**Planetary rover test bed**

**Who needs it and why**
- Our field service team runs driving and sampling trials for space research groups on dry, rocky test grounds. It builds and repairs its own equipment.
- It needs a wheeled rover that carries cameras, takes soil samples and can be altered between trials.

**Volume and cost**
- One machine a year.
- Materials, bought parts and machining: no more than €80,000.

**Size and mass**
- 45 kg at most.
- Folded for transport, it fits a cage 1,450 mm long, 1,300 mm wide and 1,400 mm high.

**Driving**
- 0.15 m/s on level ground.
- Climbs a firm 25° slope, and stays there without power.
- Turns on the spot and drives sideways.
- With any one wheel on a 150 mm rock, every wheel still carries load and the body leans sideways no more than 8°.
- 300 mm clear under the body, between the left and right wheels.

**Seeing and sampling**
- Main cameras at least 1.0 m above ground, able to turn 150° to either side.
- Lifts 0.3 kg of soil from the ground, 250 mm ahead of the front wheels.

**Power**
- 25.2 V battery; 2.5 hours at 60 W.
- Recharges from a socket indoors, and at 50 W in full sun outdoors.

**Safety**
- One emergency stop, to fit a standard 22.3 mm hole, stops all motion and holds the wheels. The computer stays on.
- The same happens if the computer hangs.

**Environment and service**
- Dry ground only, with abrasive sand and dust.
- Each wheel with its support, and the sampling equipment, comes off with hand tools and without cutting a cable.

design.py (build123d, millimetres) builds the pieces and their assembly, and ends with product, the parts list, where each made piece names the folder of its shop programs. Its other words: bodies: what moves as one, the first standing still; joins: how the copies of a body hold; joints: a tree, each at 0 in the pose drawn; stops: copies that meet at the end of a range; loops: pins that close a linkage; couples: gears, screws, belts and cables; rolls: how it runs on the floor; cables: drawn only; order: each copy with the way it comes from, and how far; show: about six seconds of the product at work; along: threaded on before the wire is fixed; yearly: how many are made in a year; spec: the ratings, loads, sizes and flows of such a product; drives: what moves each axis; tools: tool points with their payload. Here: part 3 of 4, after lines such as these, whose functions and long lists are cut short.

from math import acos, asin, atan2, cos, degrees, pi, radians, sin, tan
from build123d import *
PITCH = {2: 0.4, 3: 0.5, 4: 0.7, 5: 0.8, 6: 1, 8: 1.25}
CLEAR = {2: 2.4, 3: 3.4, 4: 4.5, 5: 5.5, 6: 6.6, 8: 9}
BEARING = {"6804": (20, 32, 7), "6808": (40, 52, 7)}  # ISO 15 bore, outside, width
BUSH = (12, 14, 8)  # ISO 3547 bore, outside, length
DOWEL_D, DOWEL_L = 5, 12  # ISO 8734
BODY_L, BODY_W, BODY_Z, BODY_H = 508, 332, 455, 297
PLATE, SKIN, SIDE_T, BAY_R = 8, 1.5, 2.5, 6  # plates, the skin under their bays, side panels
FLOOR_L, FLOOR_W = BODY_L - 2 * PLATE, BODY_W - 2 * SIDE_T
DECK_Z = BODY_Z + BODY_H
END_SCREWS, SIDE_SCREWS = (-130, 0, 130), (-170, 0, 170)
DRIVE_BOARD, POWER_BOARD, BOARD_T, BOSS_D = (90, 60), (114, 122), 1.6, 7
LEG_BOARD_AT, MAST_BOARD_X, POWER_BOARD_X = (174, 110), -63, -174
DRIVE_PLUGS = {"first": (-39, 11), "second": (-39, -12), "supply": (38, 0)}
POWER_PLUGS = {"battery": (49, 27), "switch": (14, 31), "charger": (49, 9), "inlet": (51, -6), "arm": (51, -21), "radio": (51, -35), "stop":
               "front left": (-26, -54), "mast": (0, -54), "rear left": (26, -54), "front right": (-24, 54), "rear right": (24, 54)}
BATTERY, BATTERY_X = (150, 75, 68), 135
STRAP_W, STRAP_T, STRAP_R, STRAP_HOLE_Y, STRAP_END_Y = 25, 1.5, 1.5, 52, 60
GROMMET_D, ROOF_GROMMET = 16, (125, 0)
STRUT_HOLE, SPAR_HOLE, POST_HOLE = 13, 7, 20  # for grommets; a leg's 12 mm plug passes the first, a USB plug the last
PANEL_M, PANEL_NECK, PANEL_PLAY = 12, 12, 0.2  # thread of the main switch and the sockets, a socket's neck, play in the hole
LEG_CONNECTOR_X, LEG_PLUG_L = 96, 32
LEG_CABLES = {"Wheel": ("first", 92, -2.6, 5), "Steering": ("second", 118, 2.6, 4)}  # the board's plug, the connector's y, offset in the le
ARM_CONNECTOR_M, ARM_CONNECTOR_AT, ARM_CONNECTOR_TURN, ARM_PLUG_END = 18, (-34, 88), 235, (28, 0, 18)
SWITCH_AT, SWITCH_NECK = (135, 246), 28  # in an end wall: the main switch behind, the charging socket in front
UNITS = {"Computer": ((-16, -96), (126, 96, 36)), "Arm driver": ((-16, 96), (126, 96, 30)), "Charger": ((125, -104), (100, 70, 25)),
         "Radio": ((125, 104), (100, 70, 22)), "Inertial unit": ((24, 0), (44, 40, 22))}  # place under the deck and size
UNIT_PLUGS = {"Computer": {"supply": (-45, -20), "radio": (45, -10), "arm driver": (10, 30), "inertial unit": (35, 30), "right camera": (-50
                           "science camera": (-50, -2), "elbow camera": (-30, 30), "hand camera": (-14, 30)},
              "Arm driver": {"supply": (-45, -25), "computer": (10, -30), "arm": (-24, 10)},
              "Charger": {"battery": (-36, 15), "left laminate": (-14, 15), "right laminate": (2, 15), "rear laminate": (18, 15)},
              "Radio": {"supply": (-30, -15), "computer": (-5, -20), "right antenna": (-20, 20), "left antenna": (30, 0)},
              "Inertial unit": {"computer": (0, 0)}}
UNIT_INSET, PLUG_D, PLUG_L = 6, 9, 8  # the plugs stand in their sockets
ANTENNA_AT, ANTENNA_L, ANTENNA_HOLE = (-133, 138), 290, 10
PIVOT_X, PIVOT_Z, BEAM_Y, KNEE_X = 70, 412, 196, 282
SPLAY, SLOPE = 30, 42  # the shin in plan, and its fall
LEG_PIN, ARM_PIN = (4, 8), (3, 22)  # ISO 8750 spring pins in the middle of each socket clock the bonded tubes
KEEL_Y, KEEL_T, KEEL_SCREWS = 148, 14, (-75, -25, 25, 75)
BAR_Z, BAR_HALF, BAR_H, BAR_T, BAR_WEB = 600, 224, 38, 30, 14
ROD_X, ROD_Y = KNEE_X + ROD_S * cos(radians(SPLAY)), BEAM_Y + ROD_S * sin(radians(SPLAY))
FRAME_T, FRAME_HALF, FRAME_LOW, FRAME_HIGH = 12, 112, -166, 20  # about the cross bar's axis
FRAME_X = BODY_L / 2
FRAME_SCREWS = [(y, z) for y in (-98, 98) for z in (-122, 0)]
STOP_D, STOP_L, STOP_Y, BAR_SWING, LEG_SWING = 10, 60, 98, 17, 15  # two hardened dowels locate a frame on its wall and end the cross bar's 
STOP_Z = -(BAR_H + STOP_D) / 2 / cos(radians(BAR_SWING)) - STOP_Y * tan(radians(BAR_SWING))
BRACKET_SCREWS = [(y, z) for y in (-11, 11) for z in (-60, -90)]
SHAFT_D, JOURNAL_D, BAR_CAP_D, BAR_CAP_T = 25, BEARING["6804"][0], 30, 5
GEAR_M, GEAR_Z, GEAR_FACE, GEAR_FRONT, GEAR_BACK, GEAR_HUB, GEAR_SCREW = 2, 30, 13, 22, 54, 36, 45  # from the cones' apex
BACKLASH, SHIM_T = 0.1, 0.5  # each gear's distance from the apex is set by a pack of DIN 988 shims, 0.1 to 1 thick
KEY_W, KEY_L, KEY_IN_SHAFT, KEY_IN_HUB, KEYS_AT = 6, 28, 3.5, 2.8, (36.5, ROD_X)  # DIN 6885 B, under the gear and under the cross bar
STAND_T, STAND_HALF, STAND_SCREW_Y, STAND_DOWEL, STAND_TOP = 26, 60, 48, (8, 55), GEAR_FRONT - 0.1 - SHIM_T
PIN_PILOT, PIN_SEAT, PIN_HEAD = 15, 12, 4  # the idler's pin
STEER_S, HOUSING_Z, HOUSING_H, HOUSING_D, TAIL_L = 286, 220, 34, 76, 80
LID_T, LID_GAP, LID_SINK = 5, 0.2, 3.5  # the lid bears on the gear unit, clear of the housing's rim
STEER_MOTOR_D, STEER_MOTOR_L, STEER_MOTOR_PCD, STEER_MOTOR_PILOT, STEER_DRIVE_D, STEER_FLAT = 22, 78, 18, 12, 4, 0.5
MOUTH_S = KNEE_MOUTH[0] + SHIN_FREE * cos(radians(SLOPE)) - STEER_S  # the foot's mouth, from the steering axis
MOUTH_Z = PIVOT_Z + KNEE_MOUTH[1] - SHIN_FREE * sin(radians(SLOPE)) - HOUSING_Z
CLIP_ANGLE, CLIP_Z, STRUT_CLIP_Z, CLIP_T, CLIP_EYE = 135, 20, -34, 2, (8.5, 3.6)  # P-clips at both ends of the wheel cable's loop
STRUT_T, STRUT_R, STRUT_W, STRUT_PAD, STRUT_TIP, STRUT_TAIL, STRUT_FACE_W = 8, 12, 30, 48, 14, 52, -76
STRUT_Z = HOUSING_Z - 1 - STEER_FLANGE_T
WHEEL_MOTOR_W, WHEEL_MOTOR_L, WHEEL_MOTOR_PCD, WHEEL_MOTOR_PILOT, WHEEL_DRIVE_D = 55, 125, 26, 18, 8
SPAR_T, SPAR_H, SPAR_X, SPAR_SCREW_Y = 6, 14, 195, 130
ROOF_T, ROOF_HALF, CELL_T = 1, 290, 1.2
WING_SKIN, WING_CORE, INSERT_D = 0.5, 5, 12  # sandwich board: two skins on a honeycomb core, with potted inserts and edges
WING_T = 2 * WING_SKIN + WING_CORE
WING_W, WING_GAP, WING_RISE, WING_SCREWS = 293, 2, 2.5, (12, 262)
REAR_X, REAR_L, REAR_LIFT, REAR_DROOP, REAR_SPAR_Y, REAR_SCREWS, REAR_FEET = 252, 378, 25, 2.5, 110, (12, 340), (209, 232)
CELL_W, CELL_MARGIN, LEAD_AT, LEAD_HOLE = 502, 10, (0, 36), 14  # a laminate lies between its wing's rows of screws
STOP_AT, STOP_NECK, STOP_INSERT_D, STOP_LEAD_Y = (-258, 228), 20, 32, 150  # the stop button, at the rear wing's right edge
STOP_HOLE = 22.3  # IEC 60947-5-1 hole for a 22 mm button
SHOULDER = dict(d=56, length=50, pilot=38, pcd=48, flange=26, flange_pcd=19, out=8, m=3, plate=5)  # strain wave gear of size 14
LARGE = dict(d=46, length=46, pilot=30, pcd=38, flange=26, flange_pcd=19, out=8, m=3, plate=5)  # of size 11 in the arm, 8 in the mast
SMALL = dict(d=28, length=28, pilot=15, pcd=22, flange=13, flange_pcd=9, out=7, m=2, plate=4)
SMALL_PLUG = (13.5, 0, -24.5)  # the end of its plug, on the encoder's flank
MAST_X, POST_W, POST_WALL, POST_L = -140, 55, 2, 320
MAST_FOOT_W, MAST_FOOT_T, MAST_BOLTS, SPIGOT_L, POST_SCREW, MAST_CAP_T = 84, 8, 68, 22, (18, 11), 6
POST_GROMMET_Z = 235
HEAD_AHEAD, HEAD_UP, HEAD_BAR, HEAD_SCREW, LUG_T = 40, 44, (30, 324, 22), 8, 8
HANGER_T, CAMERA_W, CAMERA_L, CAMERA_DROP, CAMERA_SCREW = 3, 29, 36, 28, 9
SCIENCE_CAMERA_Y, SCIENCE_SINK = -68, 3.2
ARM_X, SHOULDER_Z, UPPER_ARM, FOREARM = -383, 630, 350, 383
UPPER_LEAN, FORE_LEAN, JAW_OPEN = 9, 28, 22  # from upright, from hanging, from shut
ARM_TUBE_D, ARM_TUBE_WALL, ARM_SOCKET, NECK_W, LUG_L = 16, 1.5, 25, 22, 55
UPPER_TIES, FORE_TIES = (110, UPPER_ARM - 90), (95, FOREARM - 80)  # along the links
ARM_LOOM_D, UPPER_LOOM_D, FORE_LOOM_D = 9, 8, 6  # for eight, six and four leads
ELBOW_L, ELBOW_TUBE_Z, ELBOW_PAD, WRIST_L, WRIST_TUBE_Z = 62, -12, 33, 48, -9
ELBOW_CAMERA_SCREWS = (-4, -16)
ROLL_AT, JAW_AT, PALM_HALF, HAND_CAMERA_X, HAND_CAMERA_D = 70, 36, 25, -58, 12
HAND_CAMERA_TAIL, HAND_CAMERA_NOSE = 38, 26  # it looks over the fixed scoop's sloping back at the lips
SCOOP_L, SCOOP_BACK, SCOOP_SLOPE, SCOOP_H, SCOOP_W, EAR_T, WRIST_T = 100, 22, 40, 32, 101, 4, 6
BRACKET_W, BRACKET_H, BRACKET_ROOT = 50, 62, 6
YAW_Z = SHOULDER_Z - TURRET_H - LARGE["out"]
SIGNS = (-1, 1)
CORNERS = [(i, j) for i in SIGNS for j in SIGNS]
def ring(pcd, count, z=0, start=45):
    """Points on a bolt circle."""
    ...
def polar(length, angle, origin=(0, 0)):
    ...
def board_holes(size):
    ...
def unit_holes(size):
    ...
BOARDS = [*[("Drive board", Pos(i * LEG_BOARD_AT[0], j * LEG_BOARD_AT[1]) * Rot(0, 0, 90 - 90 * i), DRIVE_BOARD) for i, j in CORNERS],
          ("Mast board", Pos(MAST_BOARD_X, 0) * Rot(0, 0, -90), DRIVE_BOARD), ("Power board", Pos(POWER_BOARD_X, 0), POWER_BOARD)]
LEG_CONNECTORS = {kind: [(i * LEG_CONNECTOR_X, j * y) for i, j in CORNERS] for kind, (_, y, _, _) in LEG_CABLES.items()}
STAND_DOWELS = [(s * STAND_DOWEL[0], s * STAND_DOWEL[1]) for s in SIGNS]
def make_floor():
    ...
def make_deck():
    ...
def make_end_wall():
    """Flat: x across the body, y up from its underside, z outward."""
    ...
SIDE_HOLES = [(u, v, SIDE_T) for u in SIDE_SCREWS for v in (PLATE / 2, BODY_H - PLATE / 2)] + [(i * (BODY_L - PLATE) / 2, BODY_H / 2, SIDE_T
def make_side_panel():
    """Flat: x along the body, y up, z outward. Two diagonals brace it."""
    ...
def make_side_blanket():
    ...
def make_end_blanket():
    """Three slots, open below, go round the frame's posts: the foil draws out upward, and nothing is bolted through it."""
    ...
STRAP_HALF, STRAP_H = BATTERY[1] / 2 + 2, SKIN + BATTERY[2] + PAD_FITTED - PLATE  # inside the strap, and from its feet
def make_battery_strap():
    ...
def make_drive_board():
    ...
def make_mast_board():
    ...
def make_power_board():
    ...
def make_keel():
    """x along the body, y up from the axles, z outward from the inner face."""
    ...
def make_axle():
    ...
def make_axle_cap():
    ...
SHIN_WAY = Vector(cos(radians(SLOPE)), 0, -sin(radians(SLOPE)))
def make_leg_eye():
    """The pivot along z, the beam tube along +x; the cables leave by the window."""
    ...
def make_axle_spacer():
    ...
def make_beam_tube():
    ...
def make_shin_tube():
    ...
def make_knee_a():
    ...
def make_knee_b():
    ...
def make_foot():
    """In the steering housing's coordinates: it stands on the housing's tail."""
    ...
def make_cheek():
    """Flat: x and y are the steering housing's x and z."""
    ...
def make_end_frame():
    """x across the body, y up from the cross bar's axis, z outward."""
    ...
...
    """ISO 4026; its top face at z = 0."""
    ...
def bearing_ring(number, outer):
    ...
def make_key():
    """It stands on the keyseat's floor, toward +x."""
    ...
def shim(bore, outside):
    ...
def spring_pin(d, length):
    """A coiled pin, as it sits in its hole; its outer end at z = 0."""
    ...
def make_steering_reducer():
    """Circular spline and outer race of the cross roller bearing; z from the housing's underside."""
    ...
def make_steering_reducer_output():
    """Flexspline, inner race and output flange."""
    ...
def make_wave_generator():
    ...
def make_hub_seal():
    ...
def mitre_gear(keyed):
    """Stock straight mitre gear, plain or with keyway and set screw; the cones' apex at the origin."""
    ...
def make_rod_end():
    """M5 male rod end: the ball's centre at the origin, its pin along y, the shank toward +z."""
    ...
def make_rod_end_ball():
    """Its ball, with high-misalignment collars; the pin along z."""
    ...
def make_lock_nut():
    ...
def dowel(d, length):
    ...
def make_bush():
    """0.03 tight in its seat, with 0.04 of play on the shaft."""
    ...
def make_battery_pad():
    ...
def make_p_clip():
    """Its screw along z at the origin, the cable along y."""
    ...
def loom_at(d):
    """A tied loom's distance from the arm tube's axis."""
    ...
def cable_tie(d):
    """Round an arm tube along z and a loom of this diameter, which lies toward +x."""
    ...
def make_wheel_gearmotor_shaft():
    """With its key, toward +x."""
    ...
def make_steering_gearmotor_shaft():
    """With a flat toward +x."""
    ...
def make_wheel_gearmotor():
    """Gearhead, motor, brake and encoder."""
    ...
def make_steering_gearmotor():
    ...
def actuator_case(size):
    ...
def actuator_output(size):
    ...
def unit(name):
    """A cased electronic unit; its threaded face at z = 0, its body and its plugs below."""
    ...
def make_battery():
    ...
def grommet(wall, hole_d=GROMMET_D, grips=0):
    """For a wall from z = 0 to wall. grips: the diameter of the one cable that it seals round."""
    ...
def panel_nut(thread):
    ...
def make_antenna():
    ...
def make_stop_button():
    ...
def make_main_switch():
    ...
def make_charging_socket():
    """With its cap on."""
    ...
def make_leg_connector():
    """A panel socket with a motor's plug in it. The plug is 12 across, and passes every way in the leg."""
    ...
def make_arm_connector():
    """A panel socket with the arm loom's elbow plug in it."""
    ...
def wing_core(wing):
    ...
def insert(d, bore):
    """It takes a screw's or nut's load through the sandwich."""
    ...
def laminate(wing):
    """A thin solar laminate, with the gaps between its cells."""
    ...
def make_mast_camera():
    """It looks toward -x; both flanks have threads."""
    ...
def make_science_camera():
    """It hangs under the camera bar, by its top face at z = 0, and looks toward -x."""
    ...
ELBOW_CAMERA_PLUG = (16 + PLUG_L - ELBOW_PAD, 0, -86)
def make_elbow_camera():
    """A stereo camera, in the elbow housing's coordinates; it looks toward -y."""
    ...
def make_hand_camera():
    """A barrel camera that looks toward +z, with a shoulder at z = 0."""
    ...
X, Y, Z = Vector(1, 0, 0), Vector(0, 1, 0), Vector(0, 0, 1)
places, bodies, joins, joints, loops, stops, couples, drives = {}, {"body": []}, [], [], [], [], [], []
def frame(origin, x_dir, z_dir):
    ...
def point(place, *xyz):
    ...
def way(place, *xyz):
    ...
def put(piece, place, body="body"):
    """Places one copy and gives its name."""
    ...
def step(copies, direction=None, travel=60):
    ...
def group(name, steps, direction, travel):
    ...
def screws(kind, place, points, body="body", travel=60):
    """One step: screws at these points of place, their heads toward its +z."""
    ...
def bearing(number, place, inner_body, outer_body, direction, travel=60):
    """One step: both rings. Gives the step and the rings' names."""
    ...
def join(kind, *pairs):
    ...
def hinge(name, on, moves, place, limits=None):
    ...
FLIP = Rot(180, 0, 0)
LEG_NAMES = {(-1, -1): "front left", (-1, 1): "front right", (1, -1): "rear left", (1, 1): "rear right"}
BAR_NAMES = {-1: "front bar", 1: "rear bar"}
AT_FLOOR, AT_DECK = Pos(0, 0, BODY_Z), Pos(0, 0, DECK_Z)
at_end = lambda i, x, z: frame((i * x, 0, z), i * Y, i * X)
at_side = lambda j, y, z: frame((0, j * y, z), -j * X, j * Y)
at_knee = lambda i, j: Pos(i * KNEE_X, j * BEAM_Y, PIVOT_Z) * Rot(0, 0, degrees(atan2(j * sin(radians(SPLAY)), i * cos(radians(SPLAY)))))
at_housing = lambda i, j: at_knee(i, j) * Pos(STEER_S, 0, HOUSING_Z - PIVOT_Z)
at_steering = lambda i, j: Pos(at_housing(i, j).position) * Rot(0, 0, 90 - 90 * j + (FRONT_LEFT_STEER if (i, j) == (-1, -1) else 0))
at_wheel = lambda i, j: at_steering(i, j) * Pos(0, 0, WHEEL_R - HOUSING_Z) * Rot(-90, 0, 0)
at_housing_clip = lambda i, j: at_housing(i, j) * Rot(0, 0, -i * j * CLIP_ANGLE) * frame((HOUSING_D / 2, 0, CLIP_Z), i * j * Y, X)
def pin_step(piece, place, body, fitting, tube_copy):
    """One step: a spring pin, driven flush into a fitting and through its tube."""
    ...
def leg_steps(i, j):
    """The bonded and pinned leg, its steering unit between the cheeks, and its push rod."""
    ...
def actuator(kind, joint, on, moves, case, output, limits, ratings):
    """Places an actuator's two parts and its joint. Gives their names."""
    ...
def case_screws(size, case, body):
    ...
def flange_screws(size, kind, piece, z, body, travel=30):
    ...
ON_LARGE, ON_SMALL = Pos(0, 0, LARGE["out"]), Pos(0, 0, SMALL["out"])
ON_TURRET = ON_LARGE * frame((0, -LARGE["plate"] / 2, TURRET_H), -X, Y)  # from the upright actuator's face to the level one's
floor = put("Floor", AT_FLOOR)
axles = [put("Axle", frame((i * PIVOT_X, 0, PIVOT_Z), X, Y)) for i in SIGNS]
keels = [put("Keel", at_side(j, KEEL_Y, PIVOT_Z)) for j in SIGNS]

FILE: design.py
order = [step(floor), *group("axles", [step(keels[0]), step(axles, Y, 90), step(keels[1], Y, 90)], -Z, 60),
         screws("Cap screw M5x16", AT_FLOOR, [(x, j * (KEEL_Y + KEEL_T / 2), PLATE) for x in KEEL_SCREWS for j in SIGNS])]
at_arm_connector = AT_FLOOR * Pos(ARM_CONNECTOR_AT) * Rot(0, 0, ARM_CONNECTOR_TURN) * FLIP
for kind, points in LEG_CONNECTORS.items():
    order += [step([put(f"{kind} connector", AT_FLOOR * Pos(at) * FLIP) for at in points], -Z, 20), step([put("Socket nut", AT_FLOOR * Pos(*at, SKIN)) for at in points], Z)]
order += [step(put("Arm connector", at_arm_connector), -Z, 20), step(put("Arm socket nut", AT_FLOOR * Pos(*ARM_CONNECTOR_AT, SKIN)), Z)]
for piece, place, size in BOARDS:
    at_board = AT_FLOOR * Pos(0, 0, PLATE) * place
    order += [step(put(piece, at_board), Z), screws("Cap screw M3x8", at_board * Pos(0, 0, BOARD_T), board_holes(size))]
strap, pad = put("Battery strap", AT_FLOOR * Pos(BATTERY_X, 0, PLATE)), put("Battery pad", AT_FLOOR * Pos(BATTERY_X, 0, PLATE + STRAP_H))
join("glue", (pad, strap))
order += [step(put("Battery", AT_FLOOR * Pos(BATTERY_X, 0, SKIN)), Z), *group("strap", [step(strap), step(pad, -Z, 80)], Z, 90),
          screws("Cap screw M4x8", AT_FLOOR, [(BATTERY_X, j * STRAP_HOLE_Y, PLATE + STRAP_T) for j in SIGNS], travel=90)]
stand, stand_steps = put("Differential stand", at_end(1, 0, BAR_Z)), []
for i in SIGNS:
    bush = put("Bush", at_end(i, STAND_T / 2 - BUSH[2], BAR_Z))
    join("press", (bush, stand))
    stand_steps.append(step(bush, i * X))
stand_dowels = [put("Dowel 5x12", AT_FLOOR * Pos(*at, PLATE - DOWEL_L / 2)) for at in STAND_DOWELS]
join("press", *[(pin, floor) for pin in stand_dowels])
order += [step(stand_dowels, Z), *group("stand", [step(stand), *stand_steps], Z, 60), screws("Cap screw M6x20", AT_FLOOR * FLIP, [(0, j * STAND_SCREW_Y, 0) for j in SIGNS])]


def key_step(i, z):
    return step(put("Key", at_end(i, z, BAR_Z) * Pos(KEYSEAT_FLOOR, 0), BAR_NAMES[i]), i * Y, 20)


# Each shaft, with its mitre gear; the end walls slide over the shafts, and carry charging socket and main switch
gears, walls = {}, {}
for i, (piece, nut) in zip(SIGNS, (("Charging socket", "Socket nut"), ("Main switch", "Switch nut"))):
    bar, at_wall, at_shaft = BAR_NAMES[i], at_end(i, FLOOR_L / 2, BODY_Z), at_end(i, 0, BAR_Z)
    gears[i], walls[i] = put("Mitre gear", at_shaft, bar), put("End wall", at_wall)
    hinge(bar, "body", bar, frame((i * FRAME_X, 0, BAR_Z), Y, X), [-BAR_SWING, BAR_SWING])
    shaft_steps = [step(put("Bar shaft", at_shaft, bar)), step(put("Gear shim", at_shaft * Pos(0, 0, GEAR_BACK), bar), -i * X), key_step(i, KEYS_AT[0]), step(gears[i], -i * X),
                   screws("Set screw M5x6", at_shaft * Pos(0, 0, GEAR_SCREW) * Rot(0, 90, 0), [(0, 0, KEYSEAT_FLOOR + KEY_W + 6)], bar, 20)]
    order += [*group(f"{bar} shaft", shaft_steps, i * X, 60), step(walls[i], i * X, 90), screws("Countersunk screw M4x16", at_wall, [(u, PLATE / 2, PLATE) for u in END_SCREWS]),
              step(put(piece, at_wall * Pos(*SWITCH_AT, PLATE)), i * X), step(put(nut, at_wall * Pos(SWITCH_AT) * FLIP), -i * X)]

# The idler
at_idler, at_pin = Pos(0, 0, BAR_Z), Pos(0, 0, BAR_Z + STAND_TOP + SHIM_T)
idler = put("Idler gear", at_idler, "idler")
hinge("idler", "body", "idler", at_idler)
couples += [{"follows": "idler", "drive": "front bar", "ratio": 1, "between": [idler, gears[-1]]}, {"follows": "rear bar", "drive": "idler", "ratio": -1, "between": [gears[1], idler]}]
order += [step(put("Idler shim", at_pin * Pos(0, 0, -SHIM_T)), Z), step(idler, Z), step(put("Idler pin", at_pin), Z), screws("Cap screw M6x60", at_pin, [(0, 0, IDLER_PIN_L + PIN_HEAD)], travel=70)]

# The deck, with the units under it and the mast's post on it
deck, under = put("Deck", AT_DECK * Pos(0, 0, -PLATE)), AT_DECK * Pos(0, 0, -SKIN)
deck_steps = [step(deck)]
for name, (at, size) in UNITS.items():
    deck_steps += [step(put(name, under * Pos(at)), -Z), screws("Button screw M3x6", AT_DECK * Pos(at), unit_holes(size))]
for at in [(ANTENNA_AT[0], j * ANTENNA_AT[1]) for j in SIGNS]:
    deck_steps += [step(put("Antenna", AT_DECK * Pos(at)), Z), step(put("Antenna nut", under * Pos(at) * FLIP), -Z)]
roof_grommet = put("Grommet", under * Pos(ROOF_GROMMET))
at_mast = AT_DECK * Pos(MAST_X, 0)
at_post = at_mast * Pos(0, 0, MAST_FOOT_T)
post, post_grommet = put("Mast post", at_post), put("Post grommet", at_post * frame((0, POST_W / 2 - POST_WALL, POST_GROMMET_Z), X, Y))
join("snap", (roof_grommet, deck), (post_grommet, post))
deck_steps += [step(roof_grommet, Z), step(put("Mast foot", at_mast), Z), screws("Cap screw M5x16", at_mast, [(i * MAST_BOLTS / 2, j * MAST_BOLTS / 2, MAST_FOOT_T) for i, j in CORNERS]),
               step(post, Z), *[screws("Button screw M3x8", at_post * p, [(0, 0, 0)]) for p in post_screws(POST_SCREW[1])]]
order += group("deck", deck_steps, Z, 90)

# The sides and the blankets
for i in SIGNS:
    order.append(screws("Countersunk screw M4x16", at_end(i, FLOOR_L / 2, BODY_Z), [(u, BODY_H - PLATE / 2, PLATE) for u in END_SCREWS]))
for j in SIGNS:
    at_panel = at_side(j, FLOOR_W / 2, BODY_Z)
    panel, blanket = put("Side panel", at_panel), put("Side blanket", at_side(j, BODY_W / 2, BODY_Z))
    join("glue", (blanket, panel))  # peelable tape: the blanket comes off to reach battery, fuse and boards
    order += [step(panel, j * Y), screws("Countersunk screw M3x8", at_panel, SIDE_HOLES), step(blanket, j * Y)]

# Each end: blanket, frame and cross bar
for i in SIGNS:
    bar, at_frame, at_bar_cap = BAR_NAMES[i], at_end(i, FRAME_X, BAR_Z), at_end(i, ROD_X + BAR_T / 2, BAR_Z)
    blanket, end_frame = put("End blanket", at_end(i, BODY_L / 2, BODY_Z)), put("End frame", at_frame)
    fitted, _, outer = bearing("6804", at_frame, bar, "body", -i * X)
    join("glue", (blanket, walls[i]))  # peelable tape
    cross_bar, stop_pins = put("Cross bar", at_end(i, ROD_X, BAR_Z), bar), [put("Dowel 10x60", at_frame * Pos(i * j * STOP_Y, STOP_Z, -PLATE), "body") for j in SIGNS]
    stops += [{"joint": bar, "at": -j * BAR_SWING, "between": [cross_bar, stop]} for j, stop in zip(SIGNS, stop_pins)]
    join("press", (outer, end_frame), *[(stop, end_frame) for stop in stop_pins])
    order += [step(blanket, i * X, 90), *group(f"{bar} frame", [step(end_frame), fitted, step(stop_pins, i * X)], i * X, 90), screws("Cap screw M5x20", at_frame, [(*p, FRAME_T) for p in FRAME_SCREWS]),
              step(put("Bar spacer", at_frame * Pos(0, 0, BEARING["6804"][2]), bar), i * X, 90), key_step(i, KEYS_AT[1]), step(cross_bar, i * X),
              step(put("Bar cap", at_bar_cap, bar), i * X), screws("Countersunk screw M6x16", at_bar_cap, [(0, 0, BAR_CAP_T)], bar)]

for i, j in CORNERS:
    order += leg_steps(i, j)

# The roof
at_roof = AT_DECK * Pos(0, 0, SPAR_H)
spars = [*[put("Cross spar", frame((i * SPAR_X - SPAR_T / 2, 0, DECK_Z), Y, X)) for i in SIGNS], *[put("Rear spar", frame((0, j * REAR_SPAR_Y + SPAR_T / 2, DECK_Z), X, -Y)) for j in SIGNS]]
spar_grommets = [put("Spar grommet", frame((SPAR_X - SPAR_T / 2, y, DECK_Z + SPAR_H / 2), Y, X)) for y in (0, STOP_LEAD_Y)]
join("snap", *[(g, spars[1]) for g in spar_grommets])
order += [step(spars, Z), step(spar_grommets, X), step([put("Roof panel", at_roof), put("Roof panel", at_roof * Pos(0, 0, ROOF_T) * FLIP)], Z, 340), screws("Button screw M3x20", at_roof * Pos(0, 0, ROOF_T), ROOF_HOLES), step(post_grommet, Y)]
at_rear_wing = AT_DECK * Pos(REAR_X, 0, REAR_LIFT) * Rot(0, 0, -90) * Rot(-REAR_DROOP, 0, 0)
WINGS = {"left": ("Side", Rot(0, 0, 180) * at_roof * Pos(0, ROOF_HALF + WING_GAP / 2) * Rot(WING_RISE, 0, 0) * Pos(0, WING_GAP / 2), SIDE_WING)}

WINGS |= {"right": ("Side", Rot(0, 0, 180) * WINGS["left"][1], SIDE_WING), "rear": ("Rear", at_rear_wing, REAR_WING)}
for name, (kind, at, wing) in WINGS.items():
    up, on_skin = way(at, 0, 0, 1), at * Pos(0, 0, WING_SKIN)
    lower, core, upper = put(f"{kind} wing skin", at), put(f"{kind} wing core", on_skin), put(f"{kind} wing skin", on_skin * Pos(0, 0, WING_CORE))
    inserts = [*[put("Wing insert", on_skin * Pos(p)) for p in wing["screws"]], *[put("Button insert", on_skin * Pos(p)) for p in wing["buttons"]]]
    cells = put(f"{kind} laminate", at * Pos(0, 0, WING_T))
    join("glue", (core, lower), (upper, core), (cells, upper), *[(spool, core) for spool in inserts])
    order += [*group(f"{name} wing", [step(lower), step(core, up), step(inserts, up), step(upper, up), step(cells, up)], up, 60), screws("Button screw M3x12", at * Pos(0, 0, WING_T), wing["screws"])]
order += [step(put("Stop button", at_rear_wing * Pos(*STOP_AT, WING_T)), up), step(put("Button nut", at_rear_wing * Pos(STOP_AT) * FLIP), -up)]

# The mast's head
at_cap = at_post * Pos(0, 0, POST_L)
at_pan = at_cap * Pos(0, 0, MAST_CAP_T - LARGE["plate"])
at_tilt = at_pan * ON_TURRET
at_head = Pos(MAST_X - HEAD_AHEAD, 0, at_tilt.position.Z + HEAD_UP)
pan = actuator("Mast", "mast pan", "body", "mast turret", at_pan, at_pan, [-170, 170], (1.5, 3, 30))
tilt = actuator("Mast", "mast tilt", "mast turret", "mast head", at_tilt, at_tilt, [-60, 45], (1.5, 3, 30))
order += [*group("pan unit", [step(put("Mast cap", at_cap)), step(pan, -Z), case_screws(LARGE, at_pan, "body")], Z, 70),
          *[screws("Button screw M3x8", at_cap * p, [(0, 0, 0)]) for p in post_screws(-POST_SCREW[1])],
          step(put("Turret", at_pan * ON_LARGE, "mast turret"), Z), flange_screws(LARGE, "Cap screw M3x25", at_pan * ON_LARGE, 20, "mast turret", 100),
          step(tilt, -Y), case_screws(LARGE, at_tilt, "mast turret"),
          step(put("Tilt arm", at_tilt * ON_LARGE, "mast head"), Y), flange_screws(LARGE, "Cap screw M3x12", at_tilt * ON_LARGE, LUG_T, "mast head"),
          step(put("Camera bar", at_head, "mast head"), Z), screws("Cap screw M4x20", at_head, [(i * HEAD_SCREW, HEAD_SCREW_Y, HEAD_BAR[2] - 10) for i in SIGNS], "mast head")]
at_camera = lambda j: at_head * Pos(0, j * (HEAD_BAR[1] - CAMERA_W) / 2, -CAMERA_DROP)
for j in SIGNS:
    at = at_head * at_side(j, HEAD_BAR[1] / 2, 0)
    hanger_screws = lambda y: screws("Button screw M3x8", at, [(i * CAMERA_SCREW, y, HANGER_T) for i in SIGNS], "mast head")
    order += [step(put("Camera hanger", at, "mast head"), j * Y), hanger_screws(HEAD_BAR[2] / 2), step(put("Mast camera", at_camera(j), "mast head"), -Z), hanger_screws(-CAMERA_DROP)]
at_science = at_head * Pos(0, SCIENCE_CAMERA_Y)
order += [step(put("Science camera", at_science, "mast head"), -X), screws("Cap screw M3x25", at_science, [(i * CAMERA_SCREW, 0, HEAD_BAR[2] - SCIENCE_SINK) for i in SIGNS], "mast head")]

# The arm, from its bracket to the hand
UPWARD, DOWNWARD = Vector(-sin(radians(UPPER_LEAN)), 0, cos(radians(UPPER_LEAN))), Vector(-sin(radians(FORE_LEAN)), 0, -cos(radians(FORE_LEAN)))
at_yaw = Pos(ARM_X, 0, YAW_Z)
at_shoulder = at_yaw * ON_TURRET
at_upper = frame(at_shoulder.position, UPWARD, Y)
at_elbow = frame(point(at_upper * ON_LARGE, UPPER_ARM, 0, NECK_W / 2 + ELBOW_TUBE_Z), -UPWARD, -Y)
at_fore = frame(at_elbow.position, DOWNWARD, -Y)
at_wrist = frame(point(at_fore * ON_LARGE, FOREARM, 0, NECK_W / 2 - WRIST_TUBE_Z), -DOWNWARD, -Y)
at_hand = frame(at_wrist.position, DOWNWARD, -Y)
at_roll = at_hand * ON_SMALL * frame((ROLL_AT, 0, ROLL_Z), -Z, X)
at_palm = at_roll * ON_SMALL * Rot(0, 0, 90)
at_jaw = at_palm * frame((0, JAW_FACE, JAW_AT), -X, Y)
at_scoop, at_fixed_scoop = at_jaw * Rot(0, 0, 90 + JAW_OPEN), at_palm * frame((0, -PALM_HALF, JAW_AT), Z, -Y)
# Ultrasonic motors of 0.049 N m at 250 rpm drive the arm; they need no brake, as their own friction locks them when off
STRONG, MEDIUM, LIGHT = (10, 18, 5), (5, 11, 7.5), (1.7, 3.3, 30)  # through 300:1, 200:1 and 50:1
FOLD = UPPER_LEAN + FORE_LEAN
yaw = actuator("Arm", "arm yaw", "body", "arm turret", at_yaw, at_yaw, [-80, 80], MEDIUM)
shoulder = actuator("Shoulder", "shoulder", "arm turret", "upper arm", at_shoulder, at_upper, [UPPER_LEAN - 110, UPPER_LEAN], STRONG)
elbow = actuator("Arm", "elbow", "upper arm", "forearm", at_elbow, at_fore, [FOLD - 180, FOLD - 20], MEDIUM)
wrist = actuator("Wrist", "wrist pitch", "forearm", "wrist", at_wrist, at_hand, [-90, 90], LIGHT)
roll = actuator("Wrist", "wrist roll", "wrist", "hand", at_roll, at_roll, [-170, 170], LIGHT)
jaw = actuator("Wrist", "jaw", "hand", "jaw", at_jaw, at_scoop, [-JAW_OPEN, 60 - JAW_OPEN], LIGHT)


def link_steps(at, link, housing_piece, at_housing_face, housing_pin, tie_places, loom_side):
    """A lug, a tube and a housing, bonded and pinned; the loom is tied to the tube."""
    at, along, body = at * ON_LARGE, way(at, 1, 0, 0), link.lower()
    lug, housing = put("Arm lug", at, body), put(housing_piece, at_housing_face, body)
    tube_copy = put(f"{link} tube", frame(point(at, LUG_L - ARM_SOCKET, 0, NECK_W / 2), Y, along), body)
    join("glue", (tube_copy, lug), (tube_copy, housing))
    pins = [pin_step("Spring pin 3x22", place * Pos(0, 0, NECK_W / 2), body, fitting, tube_copy) for place, fitting in ((at * socket_pin(LUG_L, NECK_W / 2), lug), (at_housing_face * housing_pin, housing))]
    ties = [put(f"{link} tie", at * frame((x, 0, NECK_W / 2), loom_side, X), body) for x in tie_places]
    join("tie", *[(tie, tube_copy) for tie in ties])
    return [step(lug), step(tube_copy, along), step(housing, along), *pins, {"put": ties, "in_place": "tied"}]


palm, hand_camera = put("Palm", at_palm, "hand"), put("Hand camera", at_palm * Pos(HAND_CAMERA_X, 0, EAR_T), "hand")
scoop = put("Scoop", at_fixed_scoop, "hand")
join("glue", (hand_camera, palm))
order += [step(put("Arm bracket", at_yaw), -X), screws("Cap screw M4x16", at_end(-1, FRAME_X + FRAME_T + BRACKET_ROOT, BAR_Z), BRACKET_SCREWS),
          step(yaw, -Z), case_screws(LARGE, at_yaw, "body"), step(put("Arm turret", at_yaw * ON_LARGE, "arm turret"), Z), flange_screws(LARGE, "Cap screw M3x25", at_yaw * ON_LARGE, 20, "arm turret", 100),
          step(shoulder, -Y), case_screws(SHOULDER, at_shoulder, "arm turret"),
          *group("upper arm link", link_steps(at_upper, "Upper arm", "Elbow housing", at_elbow, socket_pin(ELBOW_L, ELBOW_TUBE_Z), UPPER_TIES, Z), Y, 60), flange_screws(LARGE, "Cap screw M3x12", at_upper * ON_LARGE, LUG_T, "upper arm"),
          step(elbow, Y), case_screws(LARGE, at_elbow, "upper arm"), step(put("Elbow camera", at_elbow, "upper arm"), way(at_elbow, -1, 0, 0)),
          screws("Cap screw M3x16", at_elbow * frame((-ELBOW_PAD - 12, 0, 0), -Y, -X), [(0, z, 0) for z in ELBOW_CAMERA_SCREWS], "upper arm"),
          *group("forearm link", link_steps(at_fore, "Forearm", "Wrist housing", at_wrist, socket_pin(WRIST_L, WRIST_TUBE_Z), FORE_TIES, Y), -Y, 60), flange_screws(LARGE, "Cap screw M3x12", at_fore * ON_LARGE, LUG_T, "forearm"),
          step(wrist, Y), case_screws(SMALL, at_wrist, "forearm"),
          *group("roll unit", [step(put("Wrist bracket", at_hand * ON_SMALL, "wrist")), step(roll, -DOWNWARD), case_screws(SMALL, at_roll, "wrist")], -Y, 60),
          flange_screws(SMALL, "Cap screw M2x10", at_hand * ON_SMALL, WRIST_T, "wrist"),
          step(palm, DOWNWARD), flange_screws(SMALL, "Cap screw M2x8", at_palm, EAR_T, "hand", 60), step(hand_camera, DOWNWARD),
          {"put": jaw, "path": [list(way(at_palm, 0, -8, 0)), list(DOWNWARD * 50)]}, case_screws(SMALL, at_jaw, "hand"),
          step(scoop, way(at_palm, 0, -1, 0), 70), flange_screws(SMALL, "Cap screw M2x8", at_fixed_scoop, EAR_T, "hand"),
          step(put("Scoop", at_scoop * ON_SMALL, "jaw"), way(at_palm, 0, 1, 0), 70), flange_screws(SMALL, "Cap screw M2x8", at_scoop * ON_SMALL, EAR_T, "jaw")]

# ---------------------------------------------------------------- Harness
# Rails
#   Pack, 25.2 V 7 Ah, 20 A: battery with its own fuse -> power board, fuse 20 A. The solar charger (4 A, fed by the three laminates) and the
#     charging socket (4 A, behind a diode) join it there, each by its own fuse and ahead of the main switch: off, the rover is dead and still charges.
#   Logic, 12 V 2 A: converter on the power board, behind the main switch, for computer and radio. The computer's USB gives 5 V to cameras and inertial unit.
#   Run, 25.2 V 0.6 A: behind main switch, stop button and watchdog timer. It feeds the wheels' brakes, the precharge resistor and the relays' coils.
#   Drives, 25.2 V, 9 A and 16 A peak: behind two relays in series, which close 0.5 s after Run. The computer reads the rail between them, and so
#     finds a welded contact. A diode returns what the motors generate to the pack, and suppressors clamp the rail.
#   Arm, 12 V 2 A: converter on the power board, behind the relays, for the arm driver.
#   Each drive board, and the mast board, makes its own 5 V, 0.2 A, for controller, RS-485 port and encoders.
# Loads
#   Wheel motor (1.2 A, 2.4 A peak), brake (0.13 A) and A/B encoder: the ten-way plug of its leg's drive board, by the 5 mm cable inside the leg.
#   Steering motor (0.6 A, 1 A peak) and SSI encoder: the eight-way plug of that board, by the 4 mm cable inside the leg.
#   Pan and tilt actuators (0.2 A, 0.4 A peak) and SSI encoders: the two plugs of the mast board, by two cables up the post.
#   Six arm actuators and their encoders: the arm driver. Elbow and hand camera: the computer's USB. One loom takes all eight leads to the arm's connector.
#   Mast cameras and inertial unit: the computer's USB. Antennas: the radio, by coaxial cable. Stop button: the power board's stop plug.
#   Watchdog pulses and relay read-back: the computer's digital lines, in its supply cable. There is no fan.
# Plugs
#   Plugs of different duty differ in type, ways or key. Legs and arm come off at the connectors under the floor; the gearmotors have flying leads.
#   Strut and post grommets are slit, and go on after the plugs have passed. The leads of laminates and stop button end in screw terminals at one end, and are threaded by it.
cables = []


def cable(d, *points, finish="black rubber"):
    """Points are (body, position) or (body, position, direction); a missing direction follows the neighbours."""
    spots, through = [Vector(p[1]) for p in points], []
    for k, p in enumerate(points):
        direction = Vector(p[2]) if len(p) > 2 else sum(((b - a).normalized() for a, b in zip(spots[max(k - 1, 0):k + 1], spots[max(k, 1):k + 2])), Vector())
        through.append([p[0], [round(v, 2) for v in spots[k]], [round(v, 3) for v in direction.normalized()]])
    cables.append({"d": d, "finish": finish, "through": through})


def on(body, place, *points):
    """Points (x, y, z) or (x, y, z, direction) of a place, on a body."""
    return [(body, point(place, *p[:3]), *[way(place, *d) for d in p[3:]]) for p in points]


inside = lambda *points: on("body", Pos(), *points)
PLUG_Z = BODY_Z + PLATE + BOARD_T + 9
drive_plug = lambda k, name: tuple(point(Pos(0, 0, PLUG_Z) * BOARDS[k][1], *DRIVE_PLUGS[name]))
power_plug = lambda name: (POWER_BOARD_X + POWER_PLUGS[name][0], POWER_PLUGS[name][1], PLUG_Z)
wall_plug = lambda i: tuple(point(at_end(i, BODY_L / 2 - SWITCH_NECK, BODY_Z), *SWITCH_AT, 0))


def unit_plug(name, goes_to):
    ((x, y), size), (dx, dy) = UNITS[name], UNIT_PLUGS[name][goes_to]
    return x + dx, y + dy, DECK_Z - SKIN - size[2] - PLUG_L


for k, (i, j) in enumerate(CORNERS):
    name, hand = LEG_NAMES[i, j], i * j
    leg, fork, at_h = f"{name} leg", f"{name} steering", at_housing(i, j)
    at_eye = Pos(i * PIVOT_X, j * BEAM_Y, PIVOT_Z)
    for kind, (board_plug, _, aside, d) in LEG_CABLES.items():
        start, (x, y) = drive_plug(k, board_plug), LEG_CONNECTORS[kind][k]
        cable(d, *inside((*start, Z), ((start[0] + x) / 2, (start[1] + y) / 2, PLUG_Z + 22 - 1.5 * aside), (x, y, BODY_Z + PANEL_NECK, -Z)), finish="grey rubber")
        points = [*inside((x, y, BODY_Z - LEG_PLUG_L, -Z), (x + i, y + j * (21 - aside), PIVOT_Z - 9 + 2 * aside, j * Y)),
                  *on(leg, at_eye, (i * 28, -j * 18, aside, j * Y), (i * 47, 0, aside, i * X)),
                  *on(leg, at_knee(i, j), (*polar(50, 180 - hand * SPLAY, (0, hand * aside)), aside / 2), (2, hand * aside, 9), (22, hand * aside, 11), (44, hand * aside, 1), (90, hand * aside, -34, SHIN_WAY)),
                  *on(leg, at_h, (MOUTH_S + 8, hand * aside, MOUTH_Z - 7, SHIN_WAY), (-62, hand * aside, 52, (1, 0, -0.2)))]
        if kind == "Steering":
            points += on(leg, at_h, (-46, hand * aside, 53), (-29, hand, 74, Z), (-28, 0, 94, Z), (-STEER_MOTOR_D / 2, 0, HOUSING_H + LID_T + STEER_MOTOR_L - 6, X))
        else:  # a free loop between two clips lets the wheel swing from stop to stop
            points += [*on(leg, at_h, (-46, hand * aside, 52, X), (-27, -hand * 20, 51.5, (0.3, -hand, -0.25))), (leg, point(at_housing_clip(i, j), CLIP_EYE[0], 0, CLIP_EYE[1]), -Z),
                       *on(leg, at_h, (*polar(56, -hand * 116), -1)),
                       *on(fork, at_steering(i, j), *[(*polar(r, hand * a - 90), z) for r, a, z in ((91, 27, 5), (122, 11, 10), (105, -4, -7))],
                           (0, STRUT_FACE_W - STRUT_T - CLIP_EYE[1], STRUT_Z - HOUSING_Z + STRUT_CLIP_Z, -Z), (0, STRUT_FACE_W - STRUT_T - 19, -101, -Z)),
                       *on(fork, at_wheel(i, j), (0, 0, STRUT_FACE_W - STRUT_T, Z), (0, 0, WHEEL_MOTOR_W - WHEEL_MOTOR_L, Z))]
        cable(d, *points, finish="grey rubber")
    start, end = power_plug(name), drive_plug(k, "supply")
    over = [((start[0] + end[0]) / 2, (start[1] + end[1]) / 2, PLUG_Z + 30)] if i < 0 else [(-110, j * 64, PLUG_Z + 48), (0, j * 66, PLUG_Z + 52), (170, j * 100, PLUG_Z + 44)]
    cable(6, *inside((*start, Z), *over, (*end, -Z)))

# Supply and signals inside the body
cable(6, *inside((*power_plug("mast"), Z), (-120, -44, PLUG_Z + 38), (*drive_plug(4, "supply"), -Z)))
cable(6, *inside((BATTERY_X - BATTERY[0] / 2, 18, 505, -X), (-90, 24, 508, -X), (*power_plug("battery"), -Z)), finish="red rubber")
cable(6, *inside((*wall_plug(1), -X), (150, 110, 650), (0, 54, 570), (-120, 36, 530), (*power_plug("switch"), -Z)), finish="red rubber")
cable(4, *inside((*wall_plug(-1), X), (-185, -104, 660), (-132, -20, 540), (*power_plug("inlet"), -Z)), finish="red rubber")
cable(5, *inside((*unit_plug("Charger", "battery"), -Z), (50, -50, 680), (-40, 22, 666), (-112, 22, 580), (*power_plug("charger"), -Z)), finish="red rubber")
cable(5, *inside((*unit_plug("Arm driver", "supply"), -Z), (-112, 50, 640), (-134, 24, 590), (-124, -14, 530), (*power_plug("arm"), -Z)))
cable(4, *inside((*unit_plug("Radio", "supply"), -Z), (40, 54, 670), (-60, 10, 652), (-100, -26, 622), (-114, -34, 560), (*power_plug("radio"), -Z)))
cable(5, *inside((*unit_plug("Computer", "supply"), -Z), (-120, -84, 630), (-210, -35, 540), (*power_plug("computer"), -Z)))
cable(4, *inside((*unit_plug("Computer", "radio"), -Z), (44, -80, 678), (105, 50, 690), (*unit_plug("Radio", "computer"), Z)))
cable(4, *inside((*unit_plug("Computer", "arm driver"), -Z), (-6, -36, 686), (-6, 38, 690), (*unit_plug("Arm driver", "computer"), Z)))
cable(3, *inside((*unit_plug("Computer", "inertial unit"), -Z), (22, -38, 688), (*unit_plug("Inertial unit", "computer"), Z)))
cable(3, *inside((ANTENNA_AT[0], ANTENNA_AT[1], DECK_Z - 14, -Z), (-90, 138, 700), (60, 130, 696), (*unit_plug("Radio", "right antenna"), Z)))
cable(3, *inside((ANTENNA_AT[0], -ANTENNA_AT[1], DECK_Z - 14, -Z), (-90, -138, 696), (100, -110, 672), (150, 50, 688), (*unit_plug("Radio", "left antenna"), Z)))


def under_roof(dx, dy):
    """Down through the deck's grommet, so far from its middle."""
    x, y = ROOF_GROMMET[0] + dx, ROOF_GROMMET[1] + dy
    return (x + 4 * dx, y + 4 * dy, UNDER_ROOF + 2, -Vector(dx, dy).normalized()), (x, y, DECK_Z - 3, -Z)


# The leads of laminates and stop button run under the roof to the deck's grommet
UNDER_ROOF = DECK_Z + SPAR_H / 2
for name, offset, way_in, below in (("left", (-2, -2.5), [(20, -230, UNDER_ROOF)], 112), ("right", (-3, 1.5), [(20, 230, UNDER_ROOF)], 122), ("rear", (3, -1.2), [(SPAR_X + 9, 0, UNDER_ROOF, -X), (SPAR_X - 9, 0, UNDER_ROOF, -X)], 138)):
    cable(3, *on("body", WINGS[name][1], (*LEAD_AT, WING_T, -Z), (0, LEAD_AT[1] - 18, -16 if name == "rear" else -9, -Y)),
          *inside(*way_in, *under_roof(*offset), (below, -50, 696), (*unit_plug("Charger", f"{name} laminate"), Z)))
cable(3, *on("body", at_rear_wing, (STOP_AT[0], STOP_AT[1] - 11, -10, -Y), (-STOP_LEAD_Y - 40, 90, -8)),
      *inside((REAR_X + 10, STOP_LEAD_Y, UNDER_ROOF + 1, -X), (SPAR_X - 9, STOP_LEAD_Y, UNDER_ROOF, -X), (156, 110, UNDER_ROOF), *under_roof(1.5, 3),
              (96, 30, 670), (-60, 58, 620), (-200, 50, 545), (*power_plug("stop"), -Z)))

# Up the post: pan, tilt and the three cameras; the leads to turret and head hang in loops that wind round the cap as it pans
back = lambda size: (0, 0, -size["length"] - PLUG_L, Z)
camera_plug = (CAMERA_L / 2 + PLUG_L, 0, 0, -X)
cable(4, *inside((*drive_plug(4, "first"), Z), (-70, 34, 560), (MAST_X + 9, -9, 720, Z)), *on("body", at_pan, (6, -8, -130, Z), back(LARGE)))
HEAD_CABLES = [(4, [(*drive_plug(4, "second"), Z), (-96, 58, 570), (-146, 6, 650), (-148, -2, 700)], on("mast turret", at_pan, (52, 30, 26), (68, -28, 16), (36, -86, 42)) + on("mast turret", at_tilt, back(LARGE))),
               (3.5, [(*unit_plug("Computer", "right camera"), -Z), (-100, -40, 684)], on("mast head", at_head, (74, 75, -66), (76, 112, -92), (66, 144, -60, Z)) + on("mast head", at_camera(1), camera_plug)),
               (3.5, [(*unit_plug("Computer", "left camera"), -Z), (-104, -52, 674)], on("mast head", at_head, (80, 42, -30), (48, 10, 14), (46, -60, 16), (56, -125, -14)) + on("mast head", at_camera(-1), camera_plug)),
               (3.5, [(*unit_plug("Computer", "science camera"), -Z), (-104, -60, 656), (-124, 0, 690)], on("mast head", at_head, (88, 40, -30), (66, 6, 8), (56, -44, -4)) + on("mast head", at_science, (HEAD_BAR[0] / 2 + PLUG_L, 0, -CAMERA_W / 2, -X)))]
for k, (d, source, end) in enumerate(HEAD_CABLES):
    dx, dz = polar(3.2, 90 + 90 * k)
    cable(d, *inside(*source, (MAST_X + 2 * dx - 4, 4 - 2 * dz, 730, Z)),
          *on("body", at_post, (dx, 4 - dz, POST_GROMMET_Z - 30, Z), (dx, POST_W / 2 - 3, POST_GROMMET_Z + dz, Y), (dx, POST_W / 2 + 20 - dz, POST_GROMMET_Z + 30, Z), (2 * dx + 8, POST_W / 2 + 16 - 2 * dz, POST_L + 4)),
          *end, finish="grey rubber")

# The arm's connector takes the driver's cable and two USB leads; its loom has a loop at each joint, and a branch to each actuator and camera
x, y = ARM_CONNECTOR_AT
cable(7, *inside((*unit_plug("Arm driver", "arm"), -Z), (x, y + 3, BODY_Z + PANEL_NECK, -Z)))
for s, name in zip(SIGNS, ("elbow camera", "hand camera")):
    cable(3, *inside((*unit_plug("Computer", name), -Z), (x + 8 * s, -20, 660), (x + 6 * s, 66, 630), (x + 4 * s, y - 4, 540, -Z), (x + 4 * s, y - 4, BODY_Z + PANEL_NECK, -Z)))
trunk = ("body", (ARM_X + 36, 6, YAW_Z - 96), (-0.5, 0, 1))
cable(ARM_LOOM_D, *on("body", at_arm_connector, (*ARM_PLUG_END, X)), *inside((-110, 24, 436), (-285, 8, 416)), trunk)
cable(3, trunk, *on("body", at_yaw, (12, 2, -76), back(LARGE)))
cable(3, trunk, *on("body", at_yaw, (22, -24, -62)), *on("arm turret", at_yaw, (14, -62, -20), (4, -88, 40)), *on("arm turret", at_shoulder, back(SHOULDER)))
on_upper = [(x, 0, LARGE["out"] + NECK_W / 2 + loom_at(UPPER_LOOM_D), X) for x in UPPER_TIES]
on_fore = [(x, loom_at(FORE_LOOM_D), LARGE["out"] + NECK_W / 2, X) for x in FORE_TIES]
cable(UPPER_LOOM_D, trunk, *on("body", at_yaw, (26, 40, -52)), *on("arm turret", at_yaw, (4, 80, -16), (-18, 76, 44)), *on("upper arm", at_upper, (44, 4, 44), *on_upper))
trunk = on("upper arm", at_upper, on_upper[-1])
cable(3, *trunk, *on("upper arm", at_elbow, (48, 0, -48), (16, 0, -70), back(LARGE)))
cable(3, *trunk, *on("upper arm", at_elbow, (52, 4, -52), (24, 3, -82), (*ELBOW_CAMERA_PLUG, -X)))
# The forearm's loom goes round the side of the elbow that the forearm never sweeps, and crosses over the lug near the axis
cable(FORE_LOOM_D, *trunk, *on("upper arm", at_elbow, (54, 14, -36), (30, 44, -12), (12, 30, 16)), *on("forearm", at_fore, (24, -2, 46), (60, 4, 38), *on_fore))
trunk, small_plug = on("forearm", at_fore, on_fore[-1]), (*SMALL_PLUG, -X)
cable(2.5, *trunk, *on("forearm", at_wrist, (58, -14, -19), (38, -6, -26), small_plug))
cable(2.5, *trunk, *on("forearm", at_wrist, (44, -18, -22), (8, -8, -42)), *on("wrist", at_roll, (36, 0, -40), small_plug))
cable(2.5, *trunk, *on("forearm", at_wrist, (42, -21, -24), (4, -10, -47)), *on("wrist", at_roll, (38, 6, -34), (40, 30, -18), (52, 22, 4), (44, -10, 8)),
      *on("hand", at_palm, (-28, -20, 16), (-26, -10, 30)), *on("hand", at_jaw, small_plug))
cable(2.5, *trunk, *on("forearm", at_wrist, (44, -15, -29), (4, 2, -48)), *on("wrist", at_roll, (40, -6, -32), (54, -28, -30), (40, -50, -52)),
      *on("hand", at_palm, (HAND_CAMERA_X - 2, -12, -62), (HAND_CAMERA_X, 0, EAR_T - HAND_CAMERA_TAIL - PLUG_L, Z)))


def copies(piece, shape):
    return [place * shape for place in places[piece]]


if __name__ == "__main__":
    assembly = Compound(children=[
        *copies("Floor", make_floor()),  # Floor
        *copies("Deck", make_deck()),  # Deck
        *copies("End wall", make_end_wall()),  # End wall
        *copies("Side panel", make_side_panel()),  # Side panel
        *copies("Side blanket", make_side_blanket()),  # Side blanket
        *copies("End blanket", make_end_blanket()),  # End blanket
        *copies("Battery strap", make_battery_strap()),  # Battery strap
        *copies("Drive board", make_drive_board()),  # Drive board
        *copies("Mast board", make_mast_board()),  # Mast board
        *copies("Power board", make_power_board()),  # Power board
        *copies("Keel", make_keel()),  # Keel
        *copies("Axle", make_axle()),  # Axle
        *copies("Axle cap", make_axle_cap()),  # Axle cap
        *copies("Axle spacer", make_axle_spacer()),  # Axle spacer
        *copies("Leg eye", make_leg_eye()),  # Leg eye
        *copies("Beam tube", make_beam_tube()),  # Beam tube
        *copies("Shin tube", make_shin_tube()),  # Shin tube
        *copies("Knee A", make_knee_a()),  # Knee A
        *copies("Knee B", make_knee_b()),  # Knee B
        *copies("Foot", make_foot()),  # Foot
        *copies("Cheek", make_cheek()),  # Cheek
        *copies("End frame", make_end_frame()),  # End frame
        *copies("Cross bar", make_cross_bar()),  # Cross bar
        *copies("Bar shaft", make_bar_shaft()),  # Bar shaft
        *copies("Bar spacer", make_bar_spacer()),  # Bar spacer
        *copies("Bar cap", make_bar_cap()),  # Bar cap
        *copies("Differential stand", make_differential_stand()),  # Differential stand
        *copies("Idler pin", make_idler_pin()),  # Idler pin
        *copies("Push rod", make_push_rod()),  # Push rod
        *copies("Steering housing", make_steering_housing()),  # Steering housing
        *copies("Steering lid", make_steering_lid()),  # Steering lid
        *copies("Steering flange", make_steering_flange()),  # Steering flange
        *copies("Strut", make_strut()),  # Strut
        *copies("Sleeve", make_sleeve()),  # Sleeve
        *copies("Sleeve cover", make_sleeve_cover()),  # Sleeve cover
        *copies("Bearing retainer", make_bearing_retainer()),  # Bearing retainer
        *copies("Hub", make_hub()),  # Hub
        *copies("Disc", make_disc()),  # Disc
        *copies("Drum", make_drum()),  # Drum
        *copies("Drive cap", make_drive_cap()),  # Drive cap
        *copies("Cross spar", make_cross_spar()),  # Cross spar
        *copies("Rear spar", make_rear_spar()),  # Rear spar

        *copies("Roof panel", make_roof_panel()),  # Roof panel
        *copies("Side wing skin", make_side_wing_skin()),  # Side wing skin
        *copies("Rear wing skin", make_rear_wing_skin()),  # Rear wing skin
        *copies("Mast foot", make_mast_foot()),  # Mast foot
        *copies("Mast post", make_mast_post()),  # Mast post
        *copies("Mast cap", make_mast_cap()),  # Mast cap
        *copies("Turret", make_turret()),  # Turret
        *copies("Tilt arm", make_tilt_arm()),  # Tilt arm
        *copies("Camera bar", make_camera_bar()),  # Camera bar
        *copies("Camera hanger", make_camera_hanger()),  # Camera hanger
        *copies("Arm bracket", make_arm_bracket()),  # Arm bracket
        *copies("Arm turret", make_arm_turret()),  # Arm turret
        *copies("Arm lug", make_arm_lug()),  # Arm lug
        *copies("Elbow housing", make_elbow_housing()),  # Elbow housing
        *copies("Wrist housing", make_wrist_housing()),  # Wrist housing
        *copies("Upper arm tube", make_upper_arm_tube()),  # Upper arm tube
        *copies("Forearm tube", make_forearm_tube()),  # Forearm tube
        *copies("Wrist bracket", make_wrist_bracket()),  # Wrist bracket
        *copies("Palm", make_palm()),  # Palm
        *copies("Scoop", make_scoop()),  # Scoop
        *copies("Wheel gearmotor", make_wheel_gearmotor()),  # Wheel gearmotor
        *copies("Wheel gearmotor shaft", make_wheel_gearmotor_shaft()),  # Wheel gearmotor shaft
        *copies("Steering gearmotor", make_steering_gearmotor()),  # Steering gearmotor
        *copies("Steering gearmotor shaft", make_steering_gearmotor_shaft()),  # Steering gearmotor shaft
        *copies("Steering reducer", make_steering_reducer()),  # Steering reducer
        *copies("Steering reducer output", make_steering_reducer_output()),  # Steering reducer output
        *copies("Wave generator", make_wave_generator()),  # Wave generator
        *copies("Mast actuator", actuator_case(LARGE)),  # Mast actuator
        *copies("Mast actuator output", actuator_output(LARGE)),  # Mast actuator output
        *copies("Arm actuator", actuator_case(LARGE)),  # Arm actuator
        *copies("Arm actuator output", actuator_output(LARGE)),  # Arm actuator output
        *copies("Shoulder actuator", actuator_case(SHOULDER)),  # Shoulder actuator
        *copies("Shoulder actuator output", actuator_output(SHOULDER)),  # Shoulder actuator output
        *copies("Wrist actuator", actuator_case(SMALL)),  # Wrist actuator
        *copies("Wrist actuator output", actuator_output(SMALL)),  # Wrist actuator output
        *copies("Bearing 6804 inner", bearing_ring("6804", outer=False)),  # Bearing 6804 inner
        *copies("Bearing 6804 outer", bearing_ring("6804", outer=True)),  # Bearing 6804 outer
        *copies("Bearing 6808 inner", bearing_ring("6808", outer=False)),  # Bearing 6808 inner
        *copies("Bearing 6808 outer", bearing_ring("6808", outer=True)),  # Bearing 6808 outer
        *copies("Hub seal", make_hub_seal()),  # Hub seal
        *copies("Mitre gear", mitre_gear(keyed=True)),  # Mitre gear
        *copies("Idler gear", mitre_gear(keyed=False)),  # Idler gear
        *copies("Gear shim", shim(JOURNAL_D, 28)),  # Gear shim
        *copies("Idler shim", shim(PIN_PILOT, 22)),  # Idler shim
        *copies("Key", make_key()),  # Key
        *copies("Rod end", make_rod_end()),  # Rod end
        *copies("Rod end ball", make_rod_end_ball()),  # Rod end ball
        *copies("Lock nut", make_lock_nut()),  # Lock nut
        *copies("Dowel 10x60", dowel(STOP_D, STOP_L)),  # Dowel 10x60
        *copies("Dowel 5x12", dowel(DOWEL_D, DOWEL_L)),  # Dowel 5x12
        *copies("Spring pin 4x8", spring_pin(*LEG_PIN)),  # Spring pin 4x8
        *copies("Spring pin 3x22", spring_pin(*ARM_PIN)),  # Spring pin 3x22
        *copies("Bush", make_bush()),  # Bush
        *copies("Battery pad", make_battery_pad()),  # Battery pad
        *copies("P-clip", make_p_clip()),  # P-clip
        *copies("Upper arm tie", cable_tie(UPPER_LOOM_D)),  # Upper arm tie
        *copies("Forearm tie", cable_tie(FORE_LOOM_D)),  # Forearm tie
        *copies("Battery", make_battery()),  # Battery
        *copies("Computer", unit("Computer")),  # Computer
        *copies("Arm driver", unit("Arm driver")),  # Arm driver
        *copies("Charger", unit("Charger")),  # Charger
        *copies("Radio", unit("Radio")),  # Radio
        *copies("Inertial unit", unit("Inertial unit")),  # Inertial unit
        *copies("Stop button", make_stop_button()),  # Stop button
        *copies("Button nut", panel_nut(22)),  # Button nut
        *copies("Main switch", make_main_switch()),  # Main switch
        *copies("Switch nut", panel_nut(PANEL_M)),  # Switch nut
        *copies("Charging socket", make_charging_socket()),  # Charging socket
        *copies("Wheel connector", make_leg_connector()),  # Wheel connector
        *copies("Steering connector", make_leg_connector()),  # Steering connector
        *copies("Socket nut", panel_nut(PANEL_M)),  # Socket nut
        *copies("Arm connector", make_arm_connector()),  # Arm connector
        *copies("Arm socket nut", panel_nut(ARM_CONNECTOR_M)),  # Arm socket nut
        *copies("Antenna", make_antenna()),  # Antenna
        *copies("Antenna nut", panel_nut(ANTENNA_HOLE)),  # Antenna nut
        *copies("Grommet", grommet(SKIN)),  # Grommet
        *copies("Post grommet", grommet(POST_WALL, POST_HOLE)),  # Post grommet
        *copies("Strut grommet", grommet(STRUT_T, STRUT_HOLE, LEG_CABLES["Wheel"][3])),  # Strut grommet
        *copies("Spar grommet", grommet(SPAR_T, SPAR_HOLE)),  # Spar grommet
        *copies("Side wing core", wing_core(SIDE_WING)),  # Side wing core
        *copies("Rear wing core", wing_core(REAR_WING)),  # Rear wing core
        *copies("Wing insert", insert(INSERT_D, CLEAR[3])),  # Wing insert
        *copies("Button insert", insert(STOP_INSERT_D, STOP_HOLE)),  # Button insert
        *copies("Side laminate", laminate(SIDE_WING)),  # Side laminate
        *copies("Rear laminate", laminate(REAR_WING)),  # Rear laminate
        *copies("Mast camera", make_mast_camera()),  # Mast camera
        *copies("Science camera", make_science_camera()),  # Science camera
        *copies("Elbow camera", make_elbow_camera()),  # Elbow camera
        *copies("Hand camera", make_hand_camera()),  # Hand camera
        *copies("Button screw M3x6", screw("ISO7380", 3, 6)),  # Button screw M3x6
        *copies("Button screw M3x8", screw("ISO7380", 3, 8)),  # Button screw M3x8
        *copies("Button screw M3x10", screw("ISO7380", 3, 10)),  # Button screw M3x10
        *copies("Button screw M3x12", screw("ISO7380", 3, 12)),  # Button screw M3x12
        *copies("Button screw M3x20", screw("ISO7380", 3, 20)),  # Button screw M3x20
        *copies("Button screw M5x12", screw("ISO7380", 5, 12)),  # Button screw M5x12
        *copies("Button screw M5x20", screw("ISO7380", 5, 20)),  # Button screw M5x20
        *copies("Cap screw M2x6", screw("ISO4762", 2, 6)),  # Cap screw M2x6
        *copies("Cap screw M2x8", screw("ISO4762", 2, 8)),  # Cap screw M2x8
        *copies("Cap screw M2x10", screw("ISO4762", 2, 10)),  # Cap screw M2x10
        *copies("Cap screw M3x8", screw("ISO4762", 3, 8)),  # Cap screw M3x8
        *copies("Cap screw M3x12", screw("ISO4762", 3, 12)),  # Cap screw M3x12
        *copies("Cap screw M3x16", screw("ISO4762", 3, 16)),  # Cap screw M3x16
        *copies("Cap screw M3x25", screw("ISO4762", 3, 25)),  # Cap screw M3x25
        *copies("Cap screw M3x35", screw("ISO4762", 3, 35)),  # Cap screw M3x35
        *copies("Cap screw M4x8", screw("ISO4762", 4, 8)),  # Cap screw M4x8
        *copies("Cap screw M4x16", screw("ISO4762", 4, 16)),  # Cap screw M4x16
        *copies("Cap screw M4x20", screw("ISO4762", 4, 20)),  # Cap screw M4x20
        *copies("Cap screw M5x16", screw("ISO4762", 5, 16)),  # Cap screw M5x16
        *copies("Cap screw M5x20", screw("ISO4762", 5, 20)),  # Cap screw M5x20
        *copies("Cap screw M5x30", screw("ISO4762", 5, 30)),  # Cap screw M5x30
        *copies("Cap screw M5x35", screw("ISO4762", 5, 35)),  # Cap screw M5x35
        *copies("Cap screw M6x20", screw("ISO4762", 6, 20)),  # Cap screw M6x20
        *copies("Cap screw M6x60", screw("ISO4762", 6, 60)),  # Cap screw M6x60
        *copies("Cap screw M8x20", screw("ISO4762", 8, 20)),  # Cap screw M8x20
        *copies("Countersunk screw M3x8", screw("ISO10642", 3, 8)),  # Countersunk screw M3x8
        *copies("Countersunk screw M4x10", screw("ISO10642", 4, 10)),  # Countersunk screw M4x10
        *copies("Countersunk screw M4x16", screw("ISO10642", 4, 16)),  # Countersunk screw M4x16
        *copies("Countersunk screw M5x25", screw("ISO10642", 5, 25)),  # Countersunk screw M5x25
        *copies("Countersunk screw M6x16", screw("ISO10642", 6, 16)),  # Countersunk screw M6x16
        *copies("Set screw M3x5", set_screw(3, 5)),  # Set screw M3x5
        *copies("Set screw M4x10", set_screw(4, 10)),  # Set screw M4x10
        *copies("Set screw M5x6", set_screw(5, 6)),  # Set screw M5x6
    ])

ALUMINIUM, CLEAR_ANODISED, BLACK, SAND, FOIL = "aluminium 6061-T6", "aluminium", "#232326 paint", "#b4b0a0 paint", "#93b81e plastic"
WHEEL_DRIVE = "DC gear motor 24 V 20 W, 32 mm, 531:1, with keyed shaft, power-off brake 24 V 0.03 N m and incremental encoder"
STEERING_DRIVE = "DC gear motor 24 V 14 W, 22 mm, 21:1, with battery-free multi-turn absolute SSI encoder"
STEERING_GEAR = "flat strain wave reducer size 17, 100:1, 16 N m rated and 37 peak, with sealed cross roller output bearing"
MAST_DRIVE = "DC servo actuator 24 V 3 W with strain wave gear size 8, 100:1, output bearing and absolute SSI encoder"
SHOULDER_DRIVE = "ultrasonic servo actuator 1.3 W with planetary stage 3:1, strain wave gear size 14, 100:1, output bearing and absolute encoder"
ARM_DRIVE = "ultrasonic servo actuator 1.3 W with spur stage 2:1, strain wave gear size 11, 100:1, output bearing and absolute encoder"
WRIST_DRIVE = "ultrasonic servo actuator 1.3 W with strain wave gear 50:1, output bearing and absolute encoder"
ROD_JOINT = "rod end ISO 12240-4 K M5 with spacer collars"
STANDARD = {"Cap": "ISO4762", "Button": "ISO7380", "Countersunk": "ISO10642", "Set": "ISO4026"}


def made(folder, material, finish, **more):
    return {"folder": folder, "material": material, "finish": finish, **more}


def bought(name, finish, grams, **more):
    return {"bought": name, "finish": finish, "grams": grams, **more}


def thread(d, start, end, male=False, pitch=None):
    return {"male": male, "d": d, "pitch": pitch or PITCH[d], "from": list(start), "to": list(end)}


def case_threads(pcd, m):
    return [thread(m, p, (*p[:2], -2 * m - 1)) for p in ring(pcd, 4)]


def output_threads(size):
    return [thread(size["m"], p, (*p[:2], size["out"] - 2 * size["m"] - 2)) for p in ring(size["flange_pcd"], 4, size["out"])]
